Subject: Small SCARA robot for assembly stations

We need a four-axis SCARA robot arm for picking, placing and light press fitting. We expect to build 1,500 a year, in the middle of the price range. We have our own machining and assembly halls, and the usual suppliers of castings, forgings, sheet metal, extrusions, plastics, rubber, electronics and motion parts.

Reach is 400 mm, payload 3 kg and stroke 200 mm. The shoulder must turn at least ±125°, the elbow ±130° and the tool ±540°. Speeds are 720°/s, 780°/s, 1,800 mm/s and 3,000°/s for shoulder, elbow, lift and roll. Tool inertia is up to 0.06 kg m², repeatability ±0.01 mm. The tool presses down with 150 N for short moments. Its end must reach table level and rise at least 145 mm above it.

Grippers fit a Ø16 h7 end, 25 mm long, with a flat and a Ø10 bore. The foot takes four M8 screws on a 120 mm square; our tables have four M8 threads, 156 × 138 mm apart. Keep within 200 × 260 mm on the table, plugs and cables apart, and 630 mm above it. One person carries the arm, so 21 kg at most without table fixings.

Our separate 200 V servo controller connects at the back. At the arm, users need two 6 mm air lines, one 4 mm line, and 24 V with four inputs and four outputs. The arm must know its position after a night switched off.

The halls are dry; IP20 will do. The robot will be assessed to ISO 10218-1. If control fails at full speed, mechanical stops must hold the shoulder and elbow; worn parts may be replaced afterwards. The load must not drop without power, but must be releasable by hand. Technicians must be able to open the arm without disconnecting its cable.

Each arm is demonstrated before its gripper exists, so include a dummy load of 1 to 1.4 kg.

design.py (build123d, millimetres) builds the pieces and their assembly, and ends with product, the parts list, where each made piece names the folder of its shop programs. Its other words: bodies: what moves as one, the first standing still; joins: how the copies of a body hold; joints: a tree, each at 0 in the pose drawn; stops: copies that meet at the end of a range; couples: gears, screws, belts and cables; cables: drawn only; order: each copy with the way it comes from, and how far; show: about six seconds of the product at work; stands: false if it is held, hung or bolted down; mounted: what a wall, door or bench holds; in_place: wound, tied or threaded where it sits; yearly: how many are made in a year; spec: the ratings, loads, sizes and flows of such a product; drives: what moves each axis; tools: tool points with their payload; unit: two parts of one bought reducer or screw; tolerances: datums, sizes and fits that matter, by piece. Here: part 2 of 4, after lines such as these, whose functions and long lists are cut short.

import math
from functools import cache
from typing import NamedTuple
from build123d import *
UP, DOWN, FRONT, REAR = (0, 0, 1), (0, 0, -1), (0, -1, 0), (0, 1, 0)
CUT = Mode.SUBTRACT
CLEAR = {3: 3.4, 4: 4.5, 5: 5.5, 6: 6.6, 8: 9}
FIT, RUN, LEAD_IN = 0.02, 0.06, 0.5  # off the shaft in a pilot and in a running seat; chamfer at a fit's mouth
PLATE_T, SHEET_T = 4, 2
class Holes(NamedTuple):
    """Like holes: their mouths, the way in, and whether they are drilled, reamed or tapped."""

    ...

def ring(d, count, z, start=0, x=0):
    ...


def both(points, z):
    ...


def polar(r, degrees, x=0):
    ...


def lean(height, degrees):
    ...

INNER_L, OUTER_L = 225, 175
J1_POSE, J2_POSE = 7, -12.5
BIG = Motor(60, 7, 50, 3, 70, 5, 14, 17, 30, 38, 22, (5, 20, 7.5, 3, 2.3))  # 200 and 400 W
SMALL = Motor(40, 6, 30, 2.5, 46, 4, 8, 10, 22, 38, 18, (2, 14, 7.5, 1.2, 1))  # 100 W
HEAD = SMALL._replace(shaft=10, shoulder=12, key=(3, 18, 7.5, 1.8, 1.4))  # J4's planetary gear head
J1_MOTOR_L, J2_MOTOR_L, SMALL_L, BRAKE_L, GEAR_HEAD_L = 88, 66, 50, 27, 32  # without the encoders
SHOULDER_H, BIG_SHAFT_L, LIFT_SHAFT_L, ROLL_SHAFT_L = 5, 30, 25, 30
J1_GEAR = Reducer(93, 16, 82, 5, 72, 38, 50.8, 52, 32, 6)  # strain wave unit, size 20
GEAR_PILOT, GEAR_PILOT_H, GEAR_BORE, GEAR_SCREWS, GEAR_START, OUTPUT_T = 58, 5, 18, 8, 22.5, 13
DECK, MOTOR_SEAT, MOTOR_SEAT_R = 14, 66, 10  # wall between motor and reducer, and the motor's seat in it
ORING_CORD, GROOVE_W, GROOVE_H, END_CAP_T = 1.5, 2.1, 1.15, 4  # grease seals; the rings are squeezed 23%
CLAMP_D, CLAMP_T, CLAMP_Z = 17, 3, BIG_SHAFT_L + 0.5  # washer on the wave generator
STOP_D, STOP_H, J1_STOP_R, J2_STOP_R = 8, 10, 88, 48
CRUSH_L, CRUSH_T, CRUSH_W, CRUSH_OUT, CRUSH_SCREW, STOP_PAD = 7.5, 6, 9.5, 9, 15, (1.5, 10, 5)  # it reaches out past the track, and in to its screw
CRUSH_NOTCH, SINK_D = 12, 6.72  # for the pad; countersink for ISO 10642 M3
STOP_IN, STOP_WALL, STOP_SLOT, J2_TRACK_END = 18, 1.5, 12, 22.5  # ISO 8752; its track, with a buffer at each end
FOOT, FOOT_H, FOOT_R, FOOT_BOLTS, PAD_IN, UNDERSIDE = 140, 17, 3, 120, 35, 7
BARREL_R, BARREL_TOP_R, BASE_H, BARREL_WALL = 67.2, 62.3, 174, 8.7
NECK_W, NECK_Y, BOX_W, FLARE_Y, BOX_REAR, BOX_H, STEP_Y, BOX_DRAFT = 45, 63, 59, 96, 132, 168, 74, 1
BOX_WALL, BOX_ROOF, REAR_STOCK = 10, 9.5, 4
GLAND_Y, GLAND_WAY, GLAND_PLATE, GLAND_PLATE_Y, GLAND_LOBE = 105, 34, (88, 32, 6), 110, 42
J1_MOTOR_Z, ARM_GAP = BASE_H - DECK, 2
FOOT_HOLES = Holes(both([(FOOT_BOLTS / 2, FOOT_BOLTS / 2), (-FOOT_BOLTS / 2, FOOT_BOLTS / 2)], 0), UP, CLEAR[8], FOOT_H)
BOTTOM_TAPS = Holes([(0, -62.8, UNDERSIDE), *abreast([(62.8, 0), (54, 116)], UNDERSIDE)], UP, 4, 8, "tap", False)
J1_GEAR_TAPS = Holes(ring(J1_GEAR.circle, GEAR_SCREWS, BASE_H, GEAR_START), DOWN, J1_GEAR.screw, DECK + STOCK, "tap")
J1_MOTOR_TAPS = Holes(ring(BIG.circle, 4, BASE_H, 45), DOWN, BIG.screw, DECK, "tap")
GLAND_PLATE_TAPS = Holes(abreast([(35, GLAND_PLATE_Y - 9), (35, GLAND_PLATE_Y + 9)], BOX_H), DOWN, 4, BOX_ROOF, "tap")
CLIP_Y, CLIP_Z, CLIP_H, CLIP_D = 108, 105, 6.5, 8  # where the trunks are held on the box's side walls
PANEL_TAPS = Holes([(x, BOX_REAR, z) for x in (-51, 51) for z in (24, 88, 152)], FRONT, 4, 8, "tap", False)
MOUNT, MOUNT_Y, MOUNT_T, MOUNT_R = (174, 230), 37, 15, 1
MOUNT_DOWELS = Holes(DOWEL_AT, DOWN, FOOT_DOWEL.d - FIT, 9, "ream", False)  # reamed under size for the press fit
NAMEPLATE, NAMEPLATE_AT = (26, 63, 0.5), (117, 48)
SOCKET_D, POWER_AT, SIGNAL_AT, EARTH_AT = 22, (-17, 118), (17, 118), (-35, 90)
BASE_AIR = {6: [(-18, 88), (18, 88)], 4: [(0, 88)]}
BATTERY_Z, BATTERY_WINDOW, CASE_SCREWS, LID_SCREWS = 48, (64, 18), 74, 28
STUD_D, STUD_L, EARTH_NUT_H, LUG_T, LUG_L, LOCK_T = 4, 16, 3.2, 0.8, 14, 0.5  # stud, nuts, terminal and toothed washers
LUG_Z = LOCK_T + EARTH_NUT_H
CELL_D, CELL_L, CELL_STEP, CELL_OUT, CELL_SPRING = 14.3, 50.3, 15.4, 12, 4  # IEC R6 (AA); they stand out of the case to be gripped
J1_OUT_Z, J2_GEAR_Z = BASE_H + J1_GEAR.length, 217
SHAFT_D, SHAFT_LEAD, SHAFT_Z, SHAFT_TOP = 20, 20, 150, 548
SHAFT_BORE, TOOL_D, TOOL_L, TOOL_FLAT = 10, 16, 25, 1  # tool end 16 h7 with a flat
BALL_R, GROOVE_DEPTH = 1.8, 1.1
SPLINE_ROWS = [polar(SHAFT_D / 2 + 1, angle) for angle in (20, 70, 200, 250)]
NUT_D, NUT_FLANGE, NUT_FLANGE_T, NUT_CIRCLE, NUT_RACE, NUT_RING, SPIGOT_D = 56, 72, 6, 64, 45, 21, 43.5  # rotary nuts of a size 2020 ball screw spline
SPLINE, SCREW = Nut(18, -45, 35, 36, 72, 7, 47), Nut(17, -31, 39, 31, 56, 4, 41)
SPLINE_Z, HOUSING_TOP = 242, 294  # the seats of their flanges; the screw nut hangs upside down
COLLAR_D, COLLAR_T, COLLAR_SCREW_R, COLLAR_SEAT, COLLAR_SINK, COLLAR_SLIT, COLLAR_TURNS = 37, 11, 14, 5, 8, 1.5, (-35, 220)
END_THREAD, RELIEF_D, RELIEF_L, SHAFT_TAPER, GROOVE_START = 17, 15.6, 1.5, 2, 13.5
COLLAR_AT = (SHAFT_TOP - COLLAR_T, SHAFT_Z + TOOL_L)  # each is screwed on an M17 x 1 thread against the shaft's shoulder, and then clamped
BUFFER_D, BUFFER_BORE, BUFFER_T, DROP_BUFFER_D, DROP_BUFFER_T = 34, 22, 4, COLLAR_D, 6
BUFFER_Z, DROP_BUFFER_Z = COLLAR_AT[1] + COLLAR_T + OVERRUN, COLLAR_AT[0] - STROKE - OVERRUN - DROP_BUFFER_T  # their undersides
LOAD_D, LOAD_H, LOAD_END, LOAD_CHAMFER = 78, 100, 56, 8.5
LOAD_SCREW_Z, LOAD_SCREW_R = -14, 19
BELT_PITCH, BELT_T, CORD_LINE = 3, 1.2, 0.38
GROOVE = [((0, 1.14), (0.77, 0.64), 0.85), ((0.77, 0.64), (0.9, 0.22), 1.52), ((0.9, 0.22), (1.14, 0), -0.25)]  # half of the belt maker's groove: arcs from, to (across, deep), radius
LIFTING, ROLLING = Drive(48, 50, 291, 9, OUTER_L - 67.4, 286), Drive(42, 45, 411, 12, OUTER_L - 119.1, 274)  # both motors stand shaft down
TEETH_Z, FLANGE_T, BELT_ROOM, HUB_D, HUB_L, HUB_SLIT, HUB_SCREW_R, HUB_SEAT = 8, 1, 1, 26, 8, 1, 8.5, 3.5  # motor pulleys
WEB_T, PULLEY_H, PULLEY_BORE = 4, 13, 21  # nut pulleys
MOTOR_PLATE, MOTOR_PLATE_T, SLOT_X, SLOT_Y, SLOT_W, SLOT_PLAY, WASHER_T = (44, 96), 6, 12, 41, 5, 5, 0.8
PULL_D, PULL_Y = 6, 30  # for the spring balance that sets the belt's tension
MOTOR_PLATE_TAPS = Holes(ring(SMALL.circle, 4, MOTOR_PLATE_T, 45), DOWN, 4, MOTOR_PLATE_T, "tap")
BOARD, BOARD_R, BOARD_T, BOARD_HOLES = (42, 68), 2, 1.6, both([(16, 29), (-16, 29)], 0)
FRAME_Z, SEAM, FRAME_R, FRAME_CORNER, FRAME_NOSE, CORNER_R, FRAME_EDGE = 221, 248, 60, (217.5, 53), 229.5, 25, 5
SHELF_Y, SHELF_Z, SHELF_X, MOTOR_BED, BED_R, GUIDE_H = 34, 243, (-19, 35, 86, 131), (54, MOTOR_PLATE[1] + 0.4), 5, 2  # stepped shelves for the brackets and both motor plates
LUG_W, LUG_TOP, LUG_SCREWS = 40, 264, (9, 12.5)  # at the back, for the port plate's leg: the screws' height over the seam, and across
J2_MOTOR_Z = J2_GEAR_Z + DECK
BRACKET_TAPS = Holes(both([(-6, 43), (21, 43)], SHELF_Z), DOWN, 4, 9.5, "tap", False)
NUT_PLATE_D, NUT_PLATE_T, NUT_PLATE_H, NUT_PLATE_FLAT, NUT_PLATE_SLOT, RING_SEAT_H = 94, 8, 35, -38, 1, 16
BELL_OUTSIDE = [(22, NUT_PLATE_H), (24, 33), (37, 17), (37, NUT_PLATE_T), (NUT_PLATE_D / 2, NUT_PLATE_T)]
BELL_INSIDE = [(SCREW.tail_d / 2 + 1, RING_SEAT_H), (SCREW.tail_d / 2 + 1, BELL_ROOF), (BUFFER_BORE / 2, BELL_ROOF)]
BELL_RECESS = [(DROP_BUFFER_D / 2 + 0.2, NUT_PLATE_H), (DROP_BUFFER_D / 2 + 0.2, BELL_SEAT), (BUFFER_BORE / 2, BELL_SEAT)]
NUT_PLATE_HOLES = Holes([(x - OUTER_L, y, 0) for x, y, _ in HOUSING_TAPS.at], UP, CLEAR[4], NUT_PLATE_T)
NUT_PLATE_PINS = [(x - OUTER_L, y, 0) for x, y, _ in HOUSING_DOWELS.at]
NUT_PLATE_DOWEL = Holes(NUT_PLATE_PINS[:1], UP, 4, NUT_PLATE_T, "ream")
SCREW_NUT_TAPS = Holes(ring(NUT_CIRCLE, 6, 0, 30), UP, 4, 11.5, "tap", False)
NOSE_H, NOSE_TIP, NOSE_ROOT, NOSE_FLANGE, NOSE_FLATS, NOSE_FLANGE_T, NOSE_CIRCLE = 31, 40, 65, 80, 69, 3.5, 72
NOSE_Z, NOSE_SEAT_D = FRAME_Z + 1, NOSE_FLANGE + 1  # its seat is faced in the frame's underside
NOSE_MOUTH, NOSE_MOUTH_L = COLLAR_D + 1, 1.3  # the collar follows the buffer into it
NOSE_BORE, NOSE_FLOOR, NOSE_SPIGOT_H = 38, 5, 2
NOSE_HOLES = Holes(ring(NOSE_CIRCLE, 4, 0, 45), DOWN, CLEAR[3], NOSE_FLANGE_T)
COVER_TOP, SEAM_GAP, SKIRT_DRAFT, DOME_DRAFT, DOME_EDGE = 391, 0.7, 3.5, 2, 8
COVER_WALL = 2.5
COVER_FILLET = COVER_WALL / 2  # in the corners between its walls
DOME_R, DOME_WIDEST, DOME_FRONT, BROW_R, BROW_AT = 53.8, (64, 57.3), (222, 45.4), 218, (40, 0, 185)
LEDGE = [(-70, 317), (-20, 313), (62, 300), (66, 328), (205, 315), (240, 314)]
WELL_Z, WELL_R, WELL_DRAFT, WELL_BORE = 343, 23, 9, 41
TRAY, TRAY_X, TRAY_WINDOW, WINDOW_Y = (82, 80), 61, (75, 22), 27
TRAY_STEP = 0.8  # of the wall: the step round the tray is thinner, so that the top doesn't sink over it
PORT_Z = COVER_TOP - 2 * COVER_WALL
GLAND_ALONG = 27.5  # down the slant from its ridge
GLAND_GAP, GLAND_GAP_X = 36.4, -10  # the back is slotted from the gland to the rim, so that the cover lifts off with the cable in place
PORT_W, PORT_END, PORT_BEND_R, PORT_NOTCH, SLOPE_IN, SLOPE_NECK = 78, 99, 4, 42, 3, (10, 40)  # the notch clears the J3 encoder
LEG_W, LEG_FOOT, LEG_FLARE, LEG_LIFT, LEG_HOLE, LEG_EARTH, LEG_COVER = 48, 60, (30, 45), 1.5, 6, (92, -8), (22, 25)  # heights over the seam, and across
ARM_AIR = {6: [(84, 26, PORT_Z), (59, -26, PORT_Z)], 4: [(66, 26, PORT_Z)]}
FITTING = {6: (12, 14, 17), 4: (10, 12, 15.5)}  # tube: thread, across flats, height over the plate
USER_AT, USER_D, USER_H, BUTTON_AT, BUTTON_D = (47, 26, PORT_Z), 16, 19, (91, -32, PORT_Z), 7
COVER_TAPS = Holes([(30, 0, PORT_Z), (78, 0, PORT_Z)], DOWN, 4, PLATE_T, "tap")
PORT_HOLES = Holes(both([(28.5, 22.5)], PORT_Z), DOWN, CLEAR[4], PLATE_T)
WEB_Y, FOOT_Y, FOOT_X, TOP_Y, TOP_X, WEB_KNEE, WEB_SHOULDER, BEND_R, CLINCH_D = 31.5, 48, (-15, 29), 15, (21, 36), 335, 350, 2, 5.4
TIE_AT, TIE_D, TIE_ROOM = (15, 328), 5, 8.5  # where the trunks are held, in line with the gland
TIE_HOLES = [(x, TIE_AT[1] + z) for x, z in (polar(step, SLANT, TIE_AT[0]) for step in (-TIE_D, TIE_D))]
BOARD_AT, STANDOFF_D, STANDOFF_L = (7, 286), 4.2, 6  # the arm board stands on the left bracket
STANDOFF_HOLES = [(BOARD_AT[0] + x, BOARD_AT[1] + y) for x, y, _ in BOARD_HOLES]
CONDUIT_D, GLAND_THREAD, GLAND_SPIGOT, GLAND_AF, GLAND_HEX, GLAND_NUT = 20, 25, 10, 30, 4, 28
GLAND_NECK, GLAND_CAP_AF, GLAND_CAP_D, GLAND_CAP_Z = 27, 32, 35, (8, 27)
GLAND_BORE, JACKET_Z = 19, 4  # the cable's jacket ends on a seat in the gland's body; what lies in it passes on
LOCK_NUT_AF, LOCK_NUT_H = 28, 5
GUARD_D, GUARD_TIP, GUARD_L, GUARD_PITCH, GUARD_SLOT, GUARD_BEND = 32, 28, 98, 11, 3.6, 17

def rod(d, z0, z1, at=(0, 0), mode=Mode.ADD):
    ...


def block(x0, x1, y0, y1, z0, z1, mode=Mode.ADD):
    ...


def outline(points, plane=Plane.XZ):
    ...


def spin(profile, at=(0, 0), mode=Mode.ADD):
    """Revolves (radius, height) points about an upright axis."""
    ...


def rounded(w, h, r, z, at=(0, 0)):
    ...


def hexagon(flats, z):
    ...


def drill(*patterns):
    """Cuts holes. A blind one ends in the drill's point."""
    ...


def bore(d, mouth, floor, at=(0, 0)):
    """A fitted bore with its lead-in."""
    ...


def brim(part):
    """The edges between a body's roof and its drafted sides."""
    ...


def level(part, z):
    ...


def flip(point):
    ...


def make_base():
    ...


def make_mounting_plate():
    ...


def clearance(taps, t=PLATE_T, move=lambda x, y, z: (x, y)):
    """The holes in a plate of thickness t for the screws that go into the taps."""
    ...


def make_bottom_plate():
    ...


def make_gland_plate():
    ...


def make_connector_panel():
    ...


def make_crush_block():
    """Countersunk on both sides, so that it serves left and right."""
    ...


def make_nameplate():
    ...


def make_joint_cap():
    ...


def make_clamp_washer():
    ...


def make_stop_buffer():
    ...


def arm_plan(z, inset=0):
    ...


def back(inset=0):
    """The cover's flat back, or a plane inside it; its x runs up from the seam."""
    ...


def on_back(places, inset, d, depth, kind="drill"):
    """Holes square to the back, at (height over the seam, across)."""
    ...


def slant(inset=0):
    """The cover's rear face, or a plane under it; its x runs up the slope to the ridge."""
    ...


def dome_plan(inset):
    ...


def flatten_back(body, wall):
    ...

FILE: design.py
@cache
def cover_body(wall=0):
    """The cover as a solid; with a wall, the room inside it."""
    shaft = (OUTER_L, 0)
    with BuildPart() as dome:
        extrude(dome_plan(wall), COVER_TOP - wall - SEAM, taper=DOME_DRAFT)
        flatten_back(dome, wall)
        with Locations(BROW_AT):
            Sphere(BROW_R - wall, rotation=(90, 0, -90), mode=Mode.INTERSECT)
        split(bisect_by=slant(wall), keep=Keep.BOTTOM)
        for end, radius in ((-1, 60), (0, 25)):
            fillet(dome.faces().filter_by(Plane.XY).sort_by(Axis.Z)[-1].edges().sort_by(Axis.X)[end], radius - wall)
        fillet(brim(dome), DOME_EDGE - wall)
    with BuildPart() as skirt:
        extrude(arm_plan(SEAM, wall), COVER_TOP + COVER_WALL - SEAM, taper=SKIRT_DRAFT)
        flatten_back(skirt, wall)
        with BuildPart(mode=Mode.INTERSECT) as ledges:
            extrude(outline([*[(x, z - wall) for x, z in LEDGE], (LEDGE[-1][0], SEAM), (LEDGE[0][0], SEAM)]), 2 * FRAME_R, both=True)
            if not wall:
                add(dome.part)
                fillet(ledges.edges(Select.NEW), COVER_FILLET)
        if wall:
            fillet(brim(skirt), COVER_FILLET)
    with BuildPart() as tray:
        step = TRAY_STEP * wall
        extrude(rounded(TRAY[0] + 2 * step, TRAY[1] + 2 * step, 8 + step, COVER_TOP - COVER_WALL - wall, (TRAY_X, 0)), 2 * COVER_WALL, taper=-10)
        fillet(tray.edges().group_by(Axis.Z)[0], COVER_FILLET)
    with BuildPart() as well:
        floor, rise = WELL_Z - wall, COVER_TOP - WELL_Z
        spin([(0, floor), (WELL_R + wall, floor), (WELL_R + wall + lean(rise, WELL_DRAFT), floor + rise), (0, floor + rise)], shaft)
        fillet(level(well, floor), COVER_FILLET + wall)
    with BuildPart() as lip:  # the well's raised front
        r, foot = WELL_BORE / 2 if wall else WELL_R, WELL_Z - 20
        spin([(0, foot), (r + lean(WELL_Z - foot, DOME_DRAFT), foot), (r - lean(COVER_TOP - WELL_Z, DOME_DRAFT), COVER_TOP), (0, COVER_TOP)], shaft)
        if not wall:
            add(dome.part)
            fillet(lip.edges(Select.NEW), COVER_FILLET)
        rod(2 * (WELL_R + COVER_WALL), foot, WELL_Z, shaft, Mode.INTERSECT)
    with BuildPart() as part:
        add(dome.part)
        split(bisect_by=Plane.XY.offset(LEDGE[-1][1] - 5 - wall))
        add(dome.part.split(Plane.YZ.offset(OUTER_L), Keep.BOTTOM).split(Plane.XY.offset(SEAM + 20)))
        add(skirt.part)
        for hollow in (tray, well):
            add(hollow.part, mode=CUT)
            if wall:
                fillet(part.edges(Select.NEW), COVER_FILLET)
        add(lip.part)
    return part.part


@cache
def cover_openings():
    """Windows for the ports, holes for the top screws, and the gland's slot, all along the draw."""
    with BuildPart() as part:
        for y in (WINDOW_Y, -WINDOW_Y):
            extrude(rounded(*TRAY_WINDOW, 4, PORT_Z, (TRAY_X, y)), 2 * COVER_WALL, taper=-3)
        for x, y, _ in COVER_TAPS.at:
            spin([(0, PORT_Z), (CLEAR[4] / 2, PORT_Z), (CLEAR[4] / 2 + 0.2, COVER_TOP), (0, COVER_TOP)], (x, y))
        with BuildSketch(Plane.XY.offset(SEAM)) as slot:
            SlotCenterPoint((-FRAME_R, 0), (GLAND_GAP_X, 0), GLAND_GAP)
        extrude(slot.sketch, COVER_TOP - SEAM, taper=-0.6)
    return part.part


LEG_COVER_TAPS = on_back(both([LEG_COVER], 0), COVER_WALL, 4, PLATE_T, "tap")
COVER_HOLES = on_back(both([LEG_COVER], 0), 0, 5, COVER_WALL)  # drilled after moulding


def make_cover():
    with BuildPart() as part:
        add(cover_body())
        add(cover_body(COVER_WALL), mode=CUT)
        add(cover_openings(), mode=CUT)
        split(bisect_by=Plane.XY.offset(SEAM + SEAM_GAP))
        drill(COVER_HOLES)
    return part.part


NOSE_OUTSIDE = [(NOSE_TIP / 2, -NOSE_H), (NOSE_ROOT / 2, -NOSE_FLANGE_T), (NOSE_FLANGE / 2, -NOSE_FLANGE_T), (NOSE_FLANGE / 2, 0)]
NOSE_SPIGOT = [((NUT_D - FIT) / 2 - LEAD_IN, NOSE_SPIGOT_H), ((NUT_D - FIT) / 2, NOSE_SPIGOT_H - LEAD_IN), ((NUT_D - FIT) / 2, 0), (NOSE_FLANGE / 2, 0)]
NOSE_INSIDE = [(NUT_RACE / 2 + 2, NOSE_SPIGOT_H), (NOSE_BORE / 2, NOSE_FLOOR + 2 - NOSE_H), (NOSE_BORE / 2 - 0.5, NOSE_FLOOR - NOSE_H), (BUFFER_BORE / 2, NOSE_FLOOR - NOSE_H)]
NOSE_RECESS = [(NOSE_MOUTH / 2, -NOSE_H), (NOSE_MOUTH / 2, NOSE_MOUTH_L - NOSE_H), *[(d / 2, BUFFER_Z + BUFFER_T - NOSE_Z) for d in (BUFFER_D + 0.4, BUFFER_BORE)]]


def make_nose():
    with BuildPart() as part:
        spin([*NOSE_OUTSIDE, *NOSE_SPIGOT[-2::-1], *NOSE_INSIDE, *NOSE_RECESS[::-1]])
        Box(NOSE_FLATS, NOSE_FLATS, 4 * NOSE_H, mode=Mode.INTERSECT)
        drill(NOSE_HOLES)
    return part.part


def make_screw_nut_plate():
    with BuildPart() as part:
        spin([(NUT_PLATE_D / 2, 0), (BELL_INSIDE[0][0], 0), *BELL_INSIDE, *BELL_RECESS[::-1], *BELL_OUTSIDE])
        block(-NUT_PLATE_D, NUT_PLATE_FLAT, -NUT_PLATE_D, NUT_PLATE_D, 0, NUT_PLATE_T, CUT)
        bore(NUT_D, 0, RING_SEAT_H)
        with BuildSketch():
            with Locations(NUT_PLATE_PINS[1]):
                SlotCenterToCenter(NUT_PLATE_SLOT, NUT_PLATE_DOWEL.d, rotation=90)
        extrude(amount=NUT_PLATE_T, mode=CUT)
        drill(NUT_PLATE_DOWEL, NUT_PLATE_HOLES, SCREW_NUT_TAPS)
    return part.part


def tip_radius(teeth):
    return teeth * BELT_PITCH / (2 * math.pi) - CORD_LINE


def toothed(teeth, z=0):
    """The section of a GT3 pulley: round grooves, and rounded tips."""
    tip, mouth = tip_radius(teeth), GROOVE[-1][1][0]
    edge = math.degrees(math.asin(mouth / tip))
    with BuildLine(mode=Mode.PRIVATE) as pitch:
        for side in (1, -1):
            for *ends, radius in GROOVE:
                RadiusArc(*[(polar(tip, edge)[0] - deep, side * across) for across, deep in ends], side * radius)
        CenterArc((0, 0), tip, edge, 360 / teeth - 2 * edge)
    with BuildSketch(Plane.XY.offset(z)) as sketch:
        make_face([Rot(0, 0, (k + 0.5) * 360 / teeth) * arc for k in range(teeth) for arc in pitch.edges()])
    return sketch.sketch


def pulley_holes(nut):
    return Holes(ring(nut.circle, 6, WEB_T), DOWN, CLEAR[5], WEB_T)


def make_nut_pulley(nut):
    """Its web lies on the nut's face at z = 0. The free end is chamfered to lead the belt on."""
    tip, end = tip_radius(nut.teeth), PULLEY_H - nut.skirt
    with BuildPart() as part:
        spin([(0, -nut.skirt), (tip + LEAD_IN, -nut.skirt), (tip + LEAD_IN, end - 2 * LEAD_IN), (tip - LEAD_IN, end), (0, end)])
        bore(SPIGOT_D, -nut.skirt, 0)
        rod(nut.recess, WEB_T, end, mode=CUT)
        rod(PULLEY_BORE, 0, WEB_T, mode=CUT)
        drill(pulley_holes(nut))
        extrude(toothed(nut.teeth, -nut.skirt), PULLEY_H, dir=UP, mode=Mode.INTERSECT)
    return part.part


def make_lift_pulley():
    return make_nut_pulley(SCREW)


def make_roll_pulley():
    return make_nut_pulley(SPLINE)


def make_motor_plate():
    with BuildPart() as part:
        with BuildSketch():
            RectangleRounded(*MOTOR_PLATE, BED_R)
            Circle(SMALL.pilot / 2 + 0.15, mode=CUT)
            with GridLocations(2 * SLOT_X, 2 * SLOT_Y, 2, 2):
                SlotCenterToCenter(SLOT_PLAY, SLOT_W, mode=CUT)
            with GridLocations(0, 2 * PULL_Y, 1, 2):
                Circle(PULL_D / 2, mode=CUT)
        extrude(amount=MOTOR_PLATE_T)
        drill(MOTOR_PLATE_TAPS)
    return part.part


def make_arm_board():
    with BuildPart() as part:
        extrude(rounded(*BOARD, BOARD_R, 0), BOARD_T)
        drill(Holes([(x, y, BOARD_T) for x, y, _ in BOARD_HOLES], DOWN, 3.2, BOARD_T))
    return part.part


BRACKET_TOP = PORT_Z - PLATE_T
BRACKET_WEB = [(FOOT_X[0], SHELF_Z), (FOOT_X[1], SHELF_Z), (FOOT_X[1], WEB_KNEE), (TOP_X[1], WEB_SHOULDER), (TOP_X[1], BRACKET_TOP), (TOP_X[0], BRACKET_TOP), (TOP_X[0], BRACKET_TOP - 12), (FOOT_X[0], WEB_SHOULDER)]


def make_harness_bracket(side=1):
    web_out = WEB_Y + SHEET_T
    with BuildPart() as part:
        with BuildSketch(Plane.YZ) as section:
            Polygon((WEB_Y, SHELF_Z), (FOOT_Y, SHELF_Z), (FOOT_Y, SHELF_Z + SHEET_T), (web_out, SHELF_Z + SHEET_T), (web_out, BRACKET_TOP), (TOP_Y, BRACKET_TOP), (TOP_Y, BRACKET_TOP - SHEET_T), (WEB_Y, BRACKET_TOP - SHEET_T), align=None)
            for heights, radius in (((SHELF_Z, BRACKET_TOP), BEND_R + SHEET_T), ((SHELF_Z + SHEET_T, BRACKET_TOP - SHEET_T), BEND_R)):
                fillet(section.vertices().filter_by(lambda v: round(v.X, 3) in (WEB_Y, web_out) and round(v.Y, 3) in heights), radius)
        extrude(amount=OUTER_L, both=True)
        extrude(outline(BRACKET_WEB), FRAME_R, both=True, mode=Mode.INTERSECT)
        drill(*[Holes([(x, web_out, z) for x, z in places], FRONT, d, SHEET_T) for places, d in ((TIE_HOLES, TIE_D), (STANDOFF_HOLES, STANDOFF_D))])
        drill(Holes([(x, y, SHELF_Z) for x, y, _ in BRACKET_TAPS.at if y > 0], UP, CLEAR[4], SHEET_T))
        drill(Holes([(x, y, BRACKET_TOP) for x, y, _ in PORT_HOLES.at if y > 0], DOWN, CLINCH_D, SHEET_T))
        if side < 0:
            mirror(about=Plane.XZ, mode=Mode.REPLACE)
    return part.part


def make_left_harness_bracket():
    return make_harness_bracket(1)


def make_right_harness_bracket():
    return make_harness_bracket(-1)


GLAND_SEAT = Plane(slant(SLOPE_IN).from_local_coords((-GLAND_ALONG, 0, 0)), x_dir=slant().x_dir, z_dir=slant().z_dir)
PORT_THREAD = Holes([tuple(GLAND_SEAT.origin)], tuple(-GLAND_SEAT.z_dir), GLAND_THREAD, PLATE_T, "tap")
PORT_OPENINGS = [([USER_AT], USER_D + 0.3), ([BUTTON_AT], BUTTON_D + 0.2), *[(at, FITTING[tube][0] + 0.3) for tube, at in ARM_AIR.items()]]
LEG_OPENINGS, LEG_STUD_HOLE = [(both([LUG_SCREWS], 0), LEG_HOLE)], on_back([LEG_EARTH], COVER_WALL, STUD_D, PLATE_T)


def port_section(under=0):
    """The corners of the port plate's outer face, or of a face under it: front end, ridge, knee and foot."""
    slope, leg = Axis(slant(SLOPE_IN + under).origin, slant().x_dir), back(COVER_WALL + under)
    corners = [Vector(PORT_END, 0, PORT_Z - under), slope.intersect(Plane.XY.offset(PORT_Z - under)), slope.intersect(leg), leg.from_local_coords((LEG_LIFT, 0, 0))]
    return [(p.X, p.Z) for p in corners]


def make_port_plate():
    outer, inner, far = port_section(), port_section(PLATE_T), COVER_TOP - SEAM
    slope_side = [(-SLOPE_NECK[0], PORT_W / 2), (-SLOPE_NECK[1], LEG_W / 2), (-far, LEG_W / 2), (-far, PORT_W / 2)]
    leg_side = [(0, LEG_FOOT / 2), (LEG_FLARE[0], LEG_FOOT / 2), (LEG_FLARE[1], LEG_W / 2), (far, LEG_W / 2), (far, PORT_W / 2), (0, PORT_W / 2)]
    with BuildPart() as part:
        with BuildSketch(Plane.XZ) as section:
            Polygon(*outer, *inner[::-1], align=None)
            for corners, radius in ((inner, PORT_BEND_R), (outer, PORT_BEND_R + PLATE_T)):
                fillet(section.vertices().filter_by(lambda v: any(math.dist((v.X, v.Y), p) < 0.01 for p in corners[1:3])), radius)
        extrude(amount=PORT_W / 2, both=True)
        for points, plane in ((slope_side, slant(SLOPE_IN)), (leg_side, back(COVER_WALL))):
            for side in (points, [flip(p) for p in points]):
                extrude(outline(side, plane), 2 * PLATE_T, both=True, mode=CUT)
        rod(PORT_NOTCH, PORT_Z, PORT_Z - PLATE_T, (LIFTING.x, 0), CUT)
        drill(PORT_THREAD, COVER_TAPS, LEG_COVER_TAPS, PORT_HOLES, *[Holes(at, DOWN, d, PLATE_T) for at, d in PORT_OPENINGS])
        drill(LEG_STUD_HOLE, *[on_back(at, COVER_WALL, d, PLATE_T) for at, d in LEG_OPENINGS])
    return part.part


COLLAR_TAP = Holes([(COLLAR_SCREW_R, -COLLAR_SLIT / 2, COLLAR_T / 2)], FRONT, 4, COLLAR_D / 2, "tap")


def make_shaft_collar():
    with BuildPart() as part:
        rod(COLLAR_D, 0, COLLAR_T)
        rod(END_THREAD, 0, COLLAR_T, mode=CUT)
        chamfer(part.edges().filter_by(GeomType.CIRCLE), LEAD_IN)
        block(0, COLLAR_D, -COLLAR_SLIT / 2, COLLAR_SLIT / 2, 0, COLLAR_T, CUT)
        seat = [(COLLAR_SCREW_R, COLLAR_SEAT, COLLAR_T / 2)]
        drill(COLLAR_TAP, Holes(seat, FRONT, CLEAR[4], COLLAR_SEAT), Holes(seat, REAR, COLLAR_SINK, COLLAR_D))
    return part.part


def make_stroke_buffer(d=BUFFER_D, thickness=BUFFER_T):
    with BuildPart() as part:
        rod(d, 0, thickness)
        rod(BUFFER_BORE, 0, thickness, mode=CUT)
    return part.part


def make_drop_buffer():
    return make_stroke_buffer(DROP_BUFFER_D, DROP_BUFFER_T)


LOAD_OUTSIDE = [(LOAD_END / 2, 0), (LOAD_D / 2, -LOAD_CHAMFER), (LOAD_D / 2, LOAD_CHAMFER - LOAD_H), (LOAD_END / 2, -LOAD_H)]
LOAD_BORE = Holes([(0, 0, 0)], DOWN, TOOL_D, TOOL_L + 2, "ream", False)
LOAD_ACCESS = Holes([(0, -LOAD_D / 2, LOAD_SCREW_Z)], REAR, 8, LOAD_D / 2 - LOAD_SCREW_R, through=False)
LOAD_TAP = Holes([(0, -LOAD_SCREW_R, LOAD_SCREW_Z)], REAR, 6, LOAD_SCREW_R - TOOL_D / 2 + 1, "tap")


def make_demonstration_load():
    with BuildPart() as part:
        spin([(0, 0), *LOAD_OUTSIDE, (0, -LOAD_H)])
        drill(LOAD_BORE, LOAD_ACCESS, LOAD_TAP)
        bore(TOOL_D, 0, -TOOL_L)
    return part.part


# Bought units, with catalogue flanges, pilots and shaft ends.
# A motor's flange face is at z = 0 and its shaft points up
SOCKET_OUT, SOCKET_W, SOCKET_T = 10, 16, 8  # the small motors' keyed sockets, with their plugs in


def motor_case(size, z0, z1):
    """A length of square case, its corners relieved for the screws."""
    corner, relief = size.circle / 2 / math.sqrt(2), size.screw + 0.2
    with BuildSketch(Plane.XY.offset(z0)) as sketch:
        Rectangle(size.square, size.square)
        with GridLocations(2 * (corner + relief), 2 * (corner + relief), 2, 2):
            RectangleRounded(4 * relief, 4 * relief, relief, mode=CUT)
    extrude(sketch.sketch, z1 - z0)


def motor_flange(size):
    extrude(rounded(size.square, size.square, size.screw, 0), -size.flange)
    rod(size.pilot - FIT, 0, size.pilot_h)
    drill(Holes(ring(size.circle, 4, 0, 45), DOWN, CLEAR[size.screw], size.flange))


def motor_socket(z):
    block(SMALL.square / 2, SMALL.square / 2 + SOCKET_OUT, -SOCKET_W / 2, SOCKET_W / 2, z, z + SOCKET_T)


def make_stator(size, length, flanged=True):
    with BuildPart() as part:
        motor_case(size, -length, -size.flange if flanged else 0)
        if flanged:
            motor_flange(size)
        if size is BIG:
            block(20, 29, -8, 8, -length - 14, -length)
        else:
            motor_socket(-length)
        rod(size.shoulder + RUN, -length, size.pilot_h, mode=CUT)
        rod(size.rotor + 1, 4.9 - length, -size.flange - 0.9, mode=CUT)
    return part.part


def make_encoder(size, length):
    end = -length - size.cap_l
    with BuildPart() as part:
        rod(size.cap, end, -length)
        fillet(part.edges().filter_by(GeomType.CIRCLE).sort_by(Axis.Z)[0], 2)
        if size is BIG:
            block(-6, 6, -7, 7, end - 8, end)
        else:
            block(size.cap / 2 - 3, size.square / 2, -SOCKET_W / 2, SOCKET_W / 2, end + 5, end + 5 + SOCKET_T)
            motor_socket(end + 5)
        rod(size.shoulder + 1, -length - 9, -length, mode=CUT)
    return part.part


def keyed_shaft(size, length):
    width, key_l, start, depth, _ = size.key
    r = (size.shaft - FIT) / 2
    spin([(0, 0), (size.shoulder / 2, 0), (size.shoulder / 2, SHOULDER_H), (r, SHOULDER_H), (r, length - LEAD_IN), (r - LEAD_IN, length), (0, length)])
    with BuildSketch(Plane.YZ.offset(size.shaft / 2 - depth)) as slot:
        with Locations((0, start + key_l / 2)):
            SlotOverall(key_l, width, rotation=90)
    extrude(slot.sketch, width, mode=CUT)


ROTOR_TAP = Holes([(0, 0, BIG_SHAFT_L)], DOWN, 5, 11, "tap", False)


def make_rotor(size, length, shaft_l=0, brake_l=0):
    with BuildPart() as part:
        rod(size.shoulder, -length - brake_l - 8, 0)
        rod(size.rotor, 5 - length, -size.flange - 1)
        if shaft_l:
            keyed_shaft(size, shaft_l)
        else:
            rod(6, 0, 8)
        if size is BIG:
            drill(ROTOR_TAP)
    return part.part


def make_brake():
    """Built into the J3 motor, between stator and encoder."""
    end = -SMALL_L - BRAKE_L
    with BuildPart() as part:
        motor_case(SMALL, end, -SMALL_L)
        motor_socket(end)
        rod(SMALL.shoulder + 1, end, -SMALL_L, mode=CUT)
        rod(30, end + 3.9, end + 6.1, mode=CUT)
    return part.part

def make_brake_disc():
    end = -SMALL_L - BRAKE_L
    with BuildPart() as part:
        rod(29, end + 4, end + 6)
        rod(SMALL.shoulder, end + 4, end + 6, mode=CUT)
    return part.part


def make_gear_head():
    with BuildPart() as part:
        motor_case(HEAD, -GEAR_HEAD_L, -HEAD.flange)
        motor_flange(HEAD)
        rod(HEAD.shoulder + RUN, -GEAR_HEAD_L, HEAD.pilot_h, mode=CUT)
        rod(28 + RUN, 2.9 - GEAR_HEAD_L, -HEAD.flange + 0.1, mode=CUT)
    return part.part


def make_gear_output():
    with BuildPart() as part:
        rod(28, 3 - GEAR_HEAD_L, -HEAD.flange)
        rod(HEAD.shoulder, -HEAD.flange, 0)
        keyed_shaft(HEAD, ROLL_SHAFT_L)
        rod(6.5, -GEAR_HEAD_L, 9 - GEAR_HEAD_L, mode=CUT)
    return part.part


def hub_start(drive):
    return TEETH_Z + drive.belt_w + BELT_ROOM + FLANGE_T + HUB_SLIT


def hub_tap(drive):
    return Holes([(-HUB_SCREW_R, -HUB_SLIT / 2, hub_start(drive) + HUB_L / 2)], FRONT, 3, HUB_D / 2 - 2, "tap")


def make_motor_pulley(drive, size):
    """Flanged, with a keyway and a slit hub that is clamped on the shaft."""
    top, start = TEETH_Z + drive.belt_w + BELT_ROOM, hub_start(drive)
    seat = [(-HUB_SCREW_R, HUB_SEAT, start + HUB_L / 2)]
    with BuildPart() as part:
        for z in (TEETH_Z - FLANGE_T, top):
            rod(drive.flange, z, z + FLANGE_T)
        rod(HUB_D, SHOULDER_H, start + HUB_L)
        bore(size.shaft, SHOULDER_H, start + HUB_L)
        block(0, size.shaft / 2 + size.key[4], -size.key[0] / 2, size.key[0] / 2, SHOULDER_H, start + HUB_L, CUT)
        block(-HUB_D, 0, -HUB_D, HUB_D, start - HUB_SLIT, start, CUT)
        block(-HUB_D, 0, -HUB_SLIT / 2, HUB_SLIT / 2, start, start + HUB_L, CUT)
        drill(hub_tap(drive), Holes(seat, FRONT, CLEAR[3], HUB_SEAT), Holes(seat, REAR, 6, HUB_D))
        with BuildSketch(Plane.XY.offset(TEETH_Z)):
            add(toothed(drive.teeth))
            Circle(HUB_D / 2, mode=CUT)
        extrude(amount=top - TEETH_Z, dir=UP)
    return part.part


def make_key(size):
    """Parallel key, DIN 6885 A, as it lies in the shaft."""
    width, length, start, depth, _ = size.key
    with BuildPart() as part:
        with BuildSketch(Plane.YZ.offset(size.shaft / 2 - depth)):
            with Locations((0, start + length / 2)):
                SlotOverall(length, width, rotation=90)
        extrude(amount=width)
    return part.part


# A reducer's mounting face is at z = 0, and its output is above.


def gear_holes(gear):
    return Holes(ring(gear.circle, GEAR_SCREWS, gear.flange, GEAR_START), DOWN, CLEAR[gear.screw], gear.flange)


def output_taps(gear):
    return Holes(ring(gear.output_circle, GEAR_SCREWS, gear.length), DOWN, gear.output_screw, OUTPUT_T - 1, "tap")


def race(r, z, h=3):
    return [(r, z - h), (r + h, z), (r, z + h)]


def make_circular_spline(gear):
    r, pilot = gear.cup / 2 + 0.2, (GEAR_PILOT - FIT) / 2
    with BuildPart() as part:
        spin([(r, -GEAR_PILOT_H), (pilot - LEAD_IN, -GEAR_PILOT_H), (pilot, LEAD_IN - GEAR_PILOT_H), (pilot, 0), (gear.outer / 2, 0), (gear.outer / 2, 8), (r, 8)])
        drill(gear_holes(gear))
    return part.part


def make_bearing_outer(gear):
    room, r, start = gear.cup / 2 + 2.5, (gear.output + RUN) / 2, gear.length - OUTPUT_T
    with BuildPart() as part:
        spin([(room, 8), (gear.outer / 2, 8), (gear.outer / 2, gear.flange), (gear.nose / 2, gear.flange), (gear.nose / 2, gear.length - 3), (r, gear.length - 3), *race(r, start + 5)[::-1], (r, start), (room, start)])
        drill(gear_holes(gear))
    return part.part


def make_bearing_inner(gear):
    r, start = (gear.output - FIT) / 2, gear.length - OUTPUT_T
    with BuildPart() as part:
        spin([(GEAR_BORE / 2, start), (r, start), *race(r, start + 5), (r, gear.length - LEAD_IN), (r - LEAD_IN, gear.length), (GEAR_BORE / 2, gear.length)])
        drill(output_taps(gear))
    return part.part


def make_flexspline(gear):
    r, top = gear.cup / 2, gear.length - OUTPUT_T
    with BuildPart() as part:
        spin([(r - 0.8, -3), (r, -3), (r, top - 1), (r - 6, top - 1), (r - 6, top), (GEAR_BORE / 2, top), (GEAR_BORE / 2, top - 2.5), (r - 6, top - 2.5), (r - 6, top - 1.8), (r - 0.8, top - 1.8)])
    return part.part


def make_wave_generator(gear):
    with BuildPart() as part:
        rod(gear.cup - 1.8, -2.5, 5.5)
        rod(23, SHOULDER_H - DECK, CLAMP_Z - DECK)
        bore(BIG.shaft, SHOULDER_H - DECK, CLAMP_Z - DECK)
        block(0, BIG.shaft / 2 + BIG.key[4], -BIG.key[0] / 2, BIG.key[0] / 2, -DECK, CLAMP_Z, CUT)
    return part.part


def helical_cut(section, radius, pitch, places, share=1):
    """Cuts a right-hand groove: a turn, or a share of one, at each place."""
    turn = Solid.sweep(outline(section).face(), Wire([Edge.make_helix(pitch, share * pitch, radius)]), is_frenet=True)
    for place in places:
        add(place * turn, mode=CUT)


def make_shaft():
    length, r, tool = SHAFT_TOP - SHAFT_Z, (SHAFT_D - FIT) / 2, (TOOL_D - FIT) / 2
    end = [(END_THREAD / 2 - LEAD_IN, 0), (END_THREAD / 2, LEAD_IN), (END_THREAD / 2, COLLAR_T - RELIEF_L), (RELIEF_D / 2, COLLAR_T - RELIEF_L), (RELIEF_D / 2, COLLAR_T), (r - LEAD_IN, COLLAR_T), (r, COLLAR_T + SHAFT_TAPER)]
    with BuildPart() as part:
        spin([(SHAFT_BORE / 2, 0), (tool - LEAD_IN, 0), (tool, LEAD_IN), (tool, TOOL_L), *[(x, TOOL_L + z) for x, z in end[1:]], *[(x, length - z) for x, z in end[::-1]], (SHAFT_BORE / 2, length)])
        block(-TOOL_D, TOOL_D, TOOL_FLAT - TOOL_D / 2, -TOOL_D, 4, TOOL_L - 7, CUT)
        floor = r - GROOVE_DEPTH
        helical_cut([(floor, -0.6), (r + 0.5, -BALL_R - 0.3), (r + 0.5, BALL_R + 0.3), (floor, 0.6)], r, SHAFT_LEAD, [Pos(0, 0, GROOVE_START + z) for z in range(0, length - SHAFT_LEAD, SHAFT_LEAD)])
        for at in SPLINE_ROWS:
            rod(2 * BALL_R, TOOL_L, length, at, CUT)
    return part.part


# A rotary nut's flange bears on z = 0, and its pulley is above.
NUT_HOLES = Holes(ring(NUT_CIRCLE, 6, NUT_FLANGE_T), DOWN, CLEAR[4], NUT_FLANGE_T)
RING_END = NUT_FLANGE_T - NUT_RING


def nut_taps(nut):
    return Holes(ring(nut.circle, 6, nut.face), DOWN, 5, 8, "tap", False)


def nut_races(r):
    return [(r, RING_END), *race(r, RING_END + 5, 2), *race(r, NUT_FLANGE_T - 5, 2), (r, NUT_FLANGE_T)]


def make_nut_ring():
    r = (NUT_D - FIT) / 2
    with BuildPart() as part:
        spin([*nut_races((NUT_RACE + RUN) / 2), (NUT_FLANGE / 2, NUT_FLANGE_T), (NUT_FLANGE / 2, 0), (r, 0), (r, RING_END + LEAD_IN), (r - LEAD_IN, RING_END)])
        drill(NUT_HOLES)
    return part.part


def make_nut(nut, rows=()):
    spigot, inside = (SPIGOT_D - FIT) / 2, (SHAFT_D + RUN) / 2
    with BuildPart() as part:
        spin([(inside, nut.tail), (nut.tail_d / 2, nut.tail), (nut.tail_d / 2, RING_END), *nut_races(NUT_RACE / 2), (spigot, NUT_FLANGE_T), (spigot, nut.face), (inside, nut.face)])
        for at in rows:
            rod(2 * BALL_R - RUN, nut.tail + 3, nut.face - 12, at)
        drill(nut_taps(nut))
    return part.part


def make_belt(nut, drive):
    """Round the nut's pulley at the origin and the motor's behind it. Its teeth are left off."""
    big, small, x = tip_radius(nut.teeth), tip_radius(drive.teeth), drive.x - OUTER_L
    angle = math.degrees(math.acos((big - small) / x))
    with BuildPart() as part:
        with BuildSketch():
            for grow, mode in ((BELT_T, Mode.ADD), (0, CUT)):
                a, b = polar(big + grow, angle), polar(small + grow, angle, x)
                with BuildLine():
                    ThreePointArc(flip(a), (big + grow, 0), a)
                    Line(a, b)
                    ThreePointArc(b, (x - small - grow, 0), flip(b))
                    Line(flip(b), flip(a))
                make_face(mode=mode)
        extrude(amount=drive.belt_w)
    return part.part


def on_guard(along, bend=0):
    """A place on a gland's axis; from the nut on, the conduit bends the guard by so many degrees."""
    if not bend:
        return Pos(0, 0, GLAND_NUT + along)
    radius = GUARD_L / math.radians(bend)
    return Pos(-radius, 0, GLAND_NUT) * Rot(0, -bend * along / GUARD_L, 0) * Pos(radius, 0, 0)


def make_gland(bend=0):
    """Cable gland, M25 x 1.5, with a spiral bend guard. The insert that grips the cable's jacket is left off."""
    inside = CONDUIT_D / 2 + 0.5
    with BuildPart() as part:
        for share in (0, 0.5, 1):
            with BuildSketch(Plane(on_guard(share * GUARD_L, bend))):
                Circle((GUARD_D + share * (GUARD_TIP - GUARD_D)) / 2)
        loft()
        for share in (0, 0.5, 1):
            with BuildSketch(Plane(on_guard(share * GUARD_L, bend))):
                Circle(inside)
        loft(mode=CUT)
        slot = [(inside - 1, -GUARD_SLOT / 2 + 0.6), (GUARD_D / 2 + 1, -GUARD_SLOT / 2 - 0.8), (GUARD_D / 2 + 1, GUARD_SLOT / 2 + 0.8), (inside - 1, GUARD_SLOT / 2 - 0.6)]
        helical_cut(slot, GUARD_D / 2, GUARD_PITCH, [on_guard(along, bend) * Rot(0, 0, -75) for along in range(4, GUARD_L - GUARD_PITCH, GUARD_PITCH)], 0.93)
        rod(GLAND_THREAD, -GLAND_SPIGOT, 0)
        extrude(hexagon(GLAND_AF, 0), GLAND_HEX)
        rod(GLAND_NECK, GLAND_HEX, GLAND_NUT)
        with BuildPart():
            extrude(hexagon(GLAND_CAP_AF, GLAND_CAP_Z[0]), GLAND_CAP_Z[1] - GLAND_CAP_Z[0])
            rod(GLAND_CAP_D, *GLAND_CAP_Z, mode=Mode.INTERSECT)
        rod(GLAND_BORE, -GLAND_SPIGOT, JACKET_Z, mode=CUT)
        rod(2 * inside, JACKET_Z, GLAND_NUT, mode=CUT)
    return part.part


UNION_L = 14


def make_air_fitting(tube):
    """Bulkhead push-in union; its shoulder bears on the back of the plate."""
    thread, flats, height = FITTING[tube]
    with BuildPart() as part:
        rod(thread, 0, PLATE_T + height - 2.5)
        rod(tube + 3, 0, PLATE_T + height)
        extrude(hexagon(flats, 0), -3)
        rod(tube + 4, -UNION_L, 0)
        rod(tube + 0.2, -UNION_L, PLATE_T + height, mode=CUT)
    return part.part


def make_panel_nut(thread, flats, height):
    with BuildPart() as part:
        extrude(hexagon(flats, 0), height)
        rod(thread, 0, height, mode=CUT)
    return part.part


def make_socket(thread, height, depth, grooves=0):
    """Round panel socket with a keyed insert and a back shell; a bayonet plug runs in its grooves."""
    with BuildPart() as part:
        rod(thread, 0, height)
        rod(thread + 4, -2, 0)
        rod(thread - 2, -depth, 0)
        rod(thread - 4, height - 7, height, mode=CUT)
        block(thread / 2 - 3.5, thread / 2 - 1.5, -1, 1, height - 7, height - 1)
        for at in ring(thread, grooves, 0, 20):
            rod(1.6, height - 8, height, at, CUT)
    return part.part


SOCKET_H, SOCKET_L, PLUG_Z, PLUG_L = 16, 26, 8, 44


def make_plug():
    with BuildPart() as part:
        spin([(SOCKET_D / 2, 0), (13.5, 0), (13.5, 14), (11, 16), (11, PLUG_L - 8), (8, PLUG_L), (0, PLUG_L), (0, SOCKET_H - PLUG_Z), (SOCKET_D / 2, SOCKET_H - PLUG_Z)])
    return part.part


def make_button():
    with BuildPart() as part:
        rod(BUTTON_D, 0, PLATE_T + 5)
        rod(BUTTON_D - 1, 0, PLATE_T + 9.5)
        rod(9.5, -12, 0)
    return part.part


CELLS = [((k - 1.5) * CELL_STEP, 0) for k in range(4)]
CASE_L = CELL_L - CELL_OUT + CELL_SPRING + 3
CASE_TAPS = Holes([(s * CASE_SCREWS / 2, 0, 0) for s in (1, -1)], DOWN, 3, 7, "tap")
LID_TAPS = Holes([(0, s * LID_SCREWS / 2, 0) for s in (1, -1)], DOWN, 3, 7, "tap")


def make_battery_case():
    foot = CELL_OUT - CELL_L
    with BuildPart() as part:
        extrude(rounded(CASE_SCREWS + 8, LID_SCREWS + 8, 4, 0), -7)
        extrude(rounded(BATTERY_WINDOW[0] + 2, BATTERY_WINDOW[1] + 2, 4, 0), -CASE_L)
        for at in CELLS:
            rod(CELL_D + 0.4, foot - CELL_SPRING, 0, at, CUT)
            rod(5, foot - CELL_SPRING, foot, at)
        drill(CASE_TAPS, LID_TAPS)
    return part.part


def make_battery_lid():
    with BuildPart() as part:
        extrude(rounded(BATTERY_WINDOW[0] + 2, LID_SCREWS + 8, 4, SHEET_T), SHEET_T)
        extrude(rounded(BATTERY_WINDOW[0] + 2, BATTERY_WINDOW[1] + 2, 4, SHEET_T), CELL_OUT)
        extrude(rounded(BATTERY_WINDOW[0] - 2, BATTERY_WINDOW[1] - 2, 2, 0), CELL_OUT, mode=CUT)
        drill(clearance(LID_TAPS, 2 * SHEET_T))
    return part.part


def make_standoff():
    with BuildPart() as part:
        rod(STANDOFF_D, 0, STANDOFF_L)
        rod(3, 0, STANDOFF_L, mode=CUT)
    return part.part


def make_stop_pin():
    """Slotted spring pin, as it sits in its hole."""
    with BuildPart() as part:
        rod(STOP_D, -STOP_IN, STOP_H)
        chamfer(part.edges().filter_by(GeomType.CIRCLE), LEAD_IN)
        rod(STOP_D - 2 * STOP_WALL, -STOP_IN, STOP_H, mode=CUT)
        block(-STOP_D, 0, -0.5, 0.5, -STOP_IN, STOP_H, CUT)
    return part.part


def make_stop_pad():
    with BuildPart() as part:
        Box(*STOP_PAD, align=(Align.MAX, Align.CENTER, Align.CENTER))
    return part.part


@cache
def make_cap_screw(d, length, washer=0):
    """With a captive washer, it bears on the washer's underside."""
    head, key = {3: (5.5, 2.5), 4: (7, 3), 5: (8.5, 4), 6: (10, 5), 8: (13, 6)}[d]
    with BuildPart() as part:
        spin([(r, z + washer) for r, z in ((0, -length), (d * 0.4, -length), (d / 2, d * 0.1 - length), (d / 2, 0), (head / 2, 0), (head / 2, d * 0.9), (head / 2 - d * 0.1, d), (0, d))])
        extrude(hexagon(key, d + washer), -0.55 * d, mode=CUT)
        if washer:
            rod(head + 2, 0, washer)
    return part.part


@cache
def make_button_screw(d, length):
    with BuildPart() as part:
        spin([(0, -length), (d * 0.4, -length), (d / 2, d * 0.1 - length), (d / 2, 0), (d * 0.95, 0), (d * 0.95, d * 0.08), (d * 0.75, d * 0.35), (d * 0.4, d * 0.55), (0, d * 0.55)])
        extrude(hexagon({3: 2, 4: 2.5, 5: 3}[d], d * 0.55), -0.33 * d, mode=CUT)
    return part.part


def make_countersunk_screw(length):
    """ISO 10642 M3."""
    with BuildPart() as part:
        spin([(0, -length), (1.2, -length), (1.5, 0.3 - length), (1.5, 1.5 - SINK_D / 2), (SINK_D / 2, 0), (0, 0)])
        extrude(hexagon(2, 0), -1.3, mode=CUT)
    return part.part


def make_earth_stud():
    """Self-clinching; its head is pressed flush into the plate, and its ribs keep it from turning. Head and ribs are left off."""
    with BuildPart() as part:
        rod(STUD_D, 0, STUD_L)
        chamfer(part.edges().sort_by(Axis.Z)[-1], 0.12 * STUD_D)
    return part.part


@cache
def make_set_screw(d, length):
    with BuildPart() as part:
        spin([(0, -length), (d * 0.39, -length), (d / 2, d * 0.11 - length), (d / 2, 0), (0, 0)])
        extrude(hexagon(d / 2, 0), -d / 2, mode=CUT)
    return part.part


def make_dowel(d, length):
    with BuildPart() as part:
        rod(d, 0, length)
        chamfer(part.edges().filter_by(GeomType.CIRCLE), d / 15)
    return part.part


def make_clinch_nut():
    with BuildPart() as part:
        spin([(2, -0.9), (CLINCH_D / 2, -0.9), (CLINCH_D / 2, 0), (3.95, 0), (3.95, 2), (2, 2)])
    return part.part


def make_o_ring(d):
    with BuildPart() as part:
        Torus((d + ORING_CORD) / 2, ORING_CORD / 2)
    return part.part


def make_end_cap():
    """Closes a reducer's output bore, 0.2 tight in it. Its steel cup and the rubber skin, 0.5 thick and squeezed 20%, are drawn as one."""
    with BuildPart() as part:
        rod(GEAR_BORE + 0.2, -END_CAP_T, 0)
        rod(GEAR_BORE - 3, -END_CAP_T, -1.5, mode=CUT)
        chamfer(part.edges().filter_by(GeomType.CIRCLE).group_by(Axis.Z)[0].sort_by(SortBy.RADIUS)[-1], LEAD_IN)
    return part.part


def make_lock_washer():
    """Drawn pressed flat, without its teeth."""
    with BuildPart() as part:
        spin([(2.15, 0), (4, 0), (4, LOCK_T), (2.15, LOCK_T)])
    return part.part


def make_ring_terminal():
    with BuildPart() as part:
        rod(8, 0, LUG_T)
        block(-2, 2, 0, LUG_L, 0, LUG_T)
        block(-2, 2, LUG_L - 6, LUG_L, 0, 4)
        rod(4.3, 0, LUG_T, mode=CUT)
    return part.part


def make_cable_tie():
    """Through two holes of a bracket and round a trunk; its inner side lies on the web's back at y = 0."""
    reach = SHEET_T + TIE_ROOM
    with BuildPart() as part:
        extrude(rounded(TIE_ROOM + 2, reach + 2, 1.2, 0, (0, -reach / 2)), 1.25, both=True)
        block(-2, 2, -reach - 3.5, -reach, -2, 2)
        extrude(rounded(TIE_ROOM, reach, 0.3, 0, (0, -reach / 2)), 2, both=True, mode=CUT)
    return part.part


def make_cable_clip():
    with BuildPart() as part:
        extrude(rounded(16, CLIP_D + 6, 1, 0), 2)
        block(-3, 3, -CLIP_D / 2 - 1.5, CLIP_D / 2 + 1.5, 2, CLIP_H + CLIP_D / 2 + 1.5)
        drill(Holes([(3, 0, CLIP_H)], (-1, 0, 0), CLIP_D, 6))
    return part.part


def make_cell():
    with BuildPart() as part:
        rod(CELL_D, 0, CELL_L - 1.2)
        rod(5.1, 0, CELL_L)
    return part.part


# Places
OVER = Rot(180, 0, 0)
BASE = Pos(0, 0, MOUNT_T)
INNER = BASE * Rot(0, 0, J1_POSE - 90)
OUTER = INNER * Pos(INNER_L, 0, 0) * Rot(0, 0, J2_POSE)
QUILL = OUTER * Pos(OUTER_L, 0, 0)
J1_MOTOR, J1_REDUCER = BASE * Pos(0, 0, J1_MOTOR_Z) * Rot(0, 0, 90), BASE * Pos(0, 0, BASE_H) * Rot(0, 0, 90)
J1_OUTPUT, J2_OUTPUT = INNER * Pos(0, 0, BASE_H), INNER * Pos(INNER_L, 0, J2_GEAR_Z) * OVER
J2_MOTOR, J2_REDUCER = OUTER * Pos(0, 0, J2_MOTOR_Z) * OVER, OUTER * Pos(0, 0, J2_GEAR_Z) * OVER
LIFT, ROLL = [OUTER * Pos(drive.x, 0, drive.z) * Rot(0, 0, turn) * OVER for drive, turn in ((LIFTING, 90), (ROLLING, 180))]
ROLL_MOTOR = ROLL * Pos(0, 0, -GEAR_HEAD_L)
BOARD_PLANE = Plane((BOARD_AT[0], WEB_Y + STANDOFF_L, BOARD_AT[1]), x_dir=(-1, 0, 0), z_dir=REAR)
ARM_BOARD = OUTER * BOARD_PLANE.location
SPLINE_NUT, SCREW_NUT = QUILL * Pos(0, 0, SPLINE_Z), QUILL * Pos(0, 0, HOUSING_TOP) * Rot(0, 0, 30) * OVER
ROLL_PULLEY, LIFT_PULLEY = SPLINE_NUT * Pos(0, 0, SPLINE.face), SCREW_NUT * Pos(0, 0, SCREW.face)
COLLARS = [QUILL * Pos(0, 0, z) * Rot(0, 0, turn) * Pos(0, 0, COLLAR_T) * OVER for z, turn in zip(COLLAR_AT, COLLAR_TURNS)]
LOAD = QUILL * Pos(0, 0, SHAFT_Z + TOOL_L)
PANEL = BASE * Plane((0, BOX_REAR, 0), x_dir=(-1, 0, 0), z_dir=REAR).location
BATTERY = PANEL * Pos(0, BATTERY_Z, 0)
BASE_GLAND, ARM_GLAND = BASE * Pos(0, GLAND_Y, BOX_H + PLATE_T), OUTER * GLAND_SEAT.location
UNDER_PORTS = OUTER * Pos(0, 0, -PLATE_T)
LEG_STUD = back(COVER_WALL + PLATE_T).location * Pos(LEG_EARTH) * Rot(0, 0, 90)
EARTHS = [(PANEL * Pos(EARTH_AT), SHEET_T), (OUTER * LEG_STUD, PLATE_T)]  # where each stud comes through its plate
CLIPS = [Pos(side * (BOX_W - BOX_WALL), CLIP_Y, UNDERSIDE) * Rot(0, -side * BOX_DRAFT, 0) * Pos(0, 0, CLIP_Z - UNDERSIDE) * Rot(0, -side * 90, 0) for side in (1, -1)]


def seats(holes, grip=0, place=BASE):
    """Where screws stand that go into the holes through a grip."""
    return [place * Plane(Vector(p) - Vector(holes.way) * grip, z_dir=-Vector(holes.way)).location for p in holes.at]


def from_far_side(holes):
    return holes._replace(at=[Vector(p) + Vector(holes.way) * holes.depth for p in holes.at], way=-Vector(holes.way))


def spot(place, point=(0, 0, 0)):
    return [round(v, 3) for v in (place * Pos(point)).position]


def heading(place, way):
    return [round(v, 4) for v in ((place * Pos(way)).position - place.position).normalized()]


if __name__ == "__main__":
    cap, button, grub = make_cap_screw, make_button_screw, make_set_screw
    joint_cap, big_key, o_ring, clamp_washer, stop_buffer = make_joint_cap(), make_key(BIG), make_o_ring(GEAR_PILOT), make_clamp_washer(), make_stop_buffer()
    crush_block, stop_pad, crush_screw = make_crush_block(), make_stop_pad(), make_countersunk_screw(12)
    motor_plate, standoff, nut_ring, collar, cell, clinch_nut = make_motor_plate(), make_standoff(), make_nut_ring(), make_shaft_collar(), make_cell(), make_clinch_nut()
    socket, plug, socket_nut, big_nut, small_nut = make_socket(SOCKET_D, SOCKET_H, SOCKET_L), make_plug(), make_panel_nut(SOCKET_D, 26, 4), make_panel_nut(*FITTING[6][:2], 9), make_panel_nut(*FITTING[4][:2], 6)
    big_union, small_union, gland_nut = make_air_fitting(6), make_air_fitting(4), make_panel_nut(GLAND_THREAD, LOCK_NUT_AF, LOCK_NUT_H)
    motor_ring, end_cap, tie, clip, foot_dowel, plate_dowel = make_o_ring(BIG.pilot), make_end_cap(), make_cable_tie(), make_cable_clip(), make_dowel(6, 16), make_dowel(4, 12)
    stud, terminal, lock_washer, earth_nut = make_earth_stud(), make_ring_terminal(), make_lock_washer(), make_panel_nut(STUD_D, 7, EARTH_NUT_H)
    small_holes, board_holes = Holes(ring(SMALL.circle, 4, 0, 45), UP, 4, MOTOR_PLATE_T), Holes(BOARD_HOLES, DOWN, 3, STANDOFF_L)
    assembly = Compound(children=[
        BASE * make_mounting_plate(),  # Mounting plate-1
        *[p * foot_dowel for p in seats(MOUNT_DOWELS, -MOUNT_DOWELS.depth)],  # Foot dowel
        BASE * make_base(),  # Base-1
        *[p * cap(8, 30) for p in seats(from_far_side(FOOT_HOLES))],  # Foot bolt
        BASE * Pos(0, 0, UNDERSIDE - PLATE_T) * make_bottom_plate(),  # Bottom plate-1
        *[p * button(4, 10) for p in seats(BOTTOM_TAPS, PLATE_T)],  # Bottom screw
        BASE * Pos(BOX_W, 0, UNDERSIDE) * Rot(0, -BOX_DRAFT, 0) * Pos(0, NAMEPLATE_AT[0], NAMEPLATE_AT[1] - UNDERSIDE) * Plane.YZ.location * make_nameplate(),  # Nameplate-1
        BASE * Pos(0, GLAND_Y, BOX_H) * make_gland_plate(),  # Gland plate-1
        *[p * button(4, 10) for p in seats(GLAND_PLATE_TAPS, PLATE_T)],  # Gland plate screw
        BASE_GLAND * Rot(0, 0, 200) * make_gland(),  # Base conduit gland-1
        PANEL * make_connector_panel(),  # Connector panel-1
        *[p * button(4, 8) for p in seats(PANEL_TAPS, SHEET_T)],  # Panel screw
        PANEL * Pos(POWER_AT) * socket,  # Power socket-1
        PANEL * Pos(SIGNAL_AT) * socket,  # Signal socket-1
        *[PANEL * Pos(*at, SHEET_T) * socket_nut for at in (POWER_AT, SIGNAL_AT)],  # Socket nut
        PANEL * Pos(*POWER_AT, PLUG_Z) * plug,  # Power plug-1
        PANEL * Pos(*SIGNAL_AT, PLUG_Z) * plug,  # Signal plug-1
        *[PANEL * Pos(at) * big_union for at in BASE_AIR[6]],  # Large air inlet
        PANEL * Pos(BASE_AIR[4][0]) * small_union,  # Small air inlet-1
        *[PANEL * Pos(*at, SHEET_T) * big_nut for at in BASE_AIR[6]],  # Large fitting nut
        PANEL * Pos(*BASE_AIR[4][0], SHEET_T) * small_nut,  # Small fitting nut-1
        *[p * Pos(0, 0, plate) * OVER * stud for p, plate in EARTHS],  # Earth stud
        *[p * Pos(0, 0, -LUG_Z) * Rot(0, 180, 0) * terminal for p, _ in EARTHS],  # Earth terminal
        *[p * Pos(0, 0, -z) * OVER * lock_washer for p, _ in EARTHS for z in (0, LUG_Z + LUG_T)],  # Earth lock washer
        *[p * Pos(0, 0, -z - LOCK_T) * OVER * earth_nut for p, _ in EARTHS for z in (0, LUG_Z + LUG_T)],  # Earth nut
        *[BASE * p * clip for p in CLIPS],  # Cable clip
        BATTERY * make_battery_case(),  # Battery case-1
        *[BATTERY * Pos(*at, CELL_OUT - CELL_L / 2) * Rot(180 * k, 0, 0) * Pos(0, 0, -CELL_L / 2) * cell for k, at in enumerate(CELLS)],  # Encoder backup cell
        BATTERY * make_battery_lid(),  # Battery lid-1
        *[p * button(3, 8) for p in seats(CASE_TAPS, SHEET_T, BATTERY) + seats(LID_TAPS, 2 * SHEET_T, BATTERY)],  # Battery screw
        J1_MOTOR * make_stator(BIG, J1_MOTOR_L),  # J1 motor stator-1
        J1_MOTOR * make_rotor(BIG, J1_MOTOR_L, BIG_SHAFT_L),  # J1 motor rotor-1
        J1_MOTOR * make_encoder(BIG, J1_MOTOR_L),  # J1 encoder-1
        *[p * cap(5, 16) for p in seats(from_far_side(J1_MOTOR_TAPS), BIG.flange)],  # J1 motor screw
        J1_REDUCER * make_circular_spline(J1_GEAR),  # J1 circular spline-1
        J1_REDUCER * make_bearing_outer(J1_GEAR),  # J1 crossed roller bearing outer ring-1
        J1_OUTPUT * make_bearing_inner(J1_GEAR),  # J1 crossed roller bearing inner ring-1
        J1_OUTPUT * make_flexspline(J1_GEAR),  # J1 flexspline-1
        J1_REDUCER * make_wave_generator(J1_GEAR),  # J1 wave generator-1
        *[p * cap(5, 25) for p in seats(J1_GEAR_TAPS, J1_GEAR.flange)],  # J1 reducer screw
        *[p * big_key for p in (J1_MOTOR, J2_MOTOR)],  # Wave generator key
        *[p * Pos(0, 0, -GROOVE_H / 2) * o_ring for p in (J1_REDUCER, J2_REDUCER)],  # Reducer O-ring
        *[p * Pos(0, 0, GROOVE_H / 2) * motor_ring for p in (J1_MOTOR, J2_MOTOR)],  # Motor O-ring
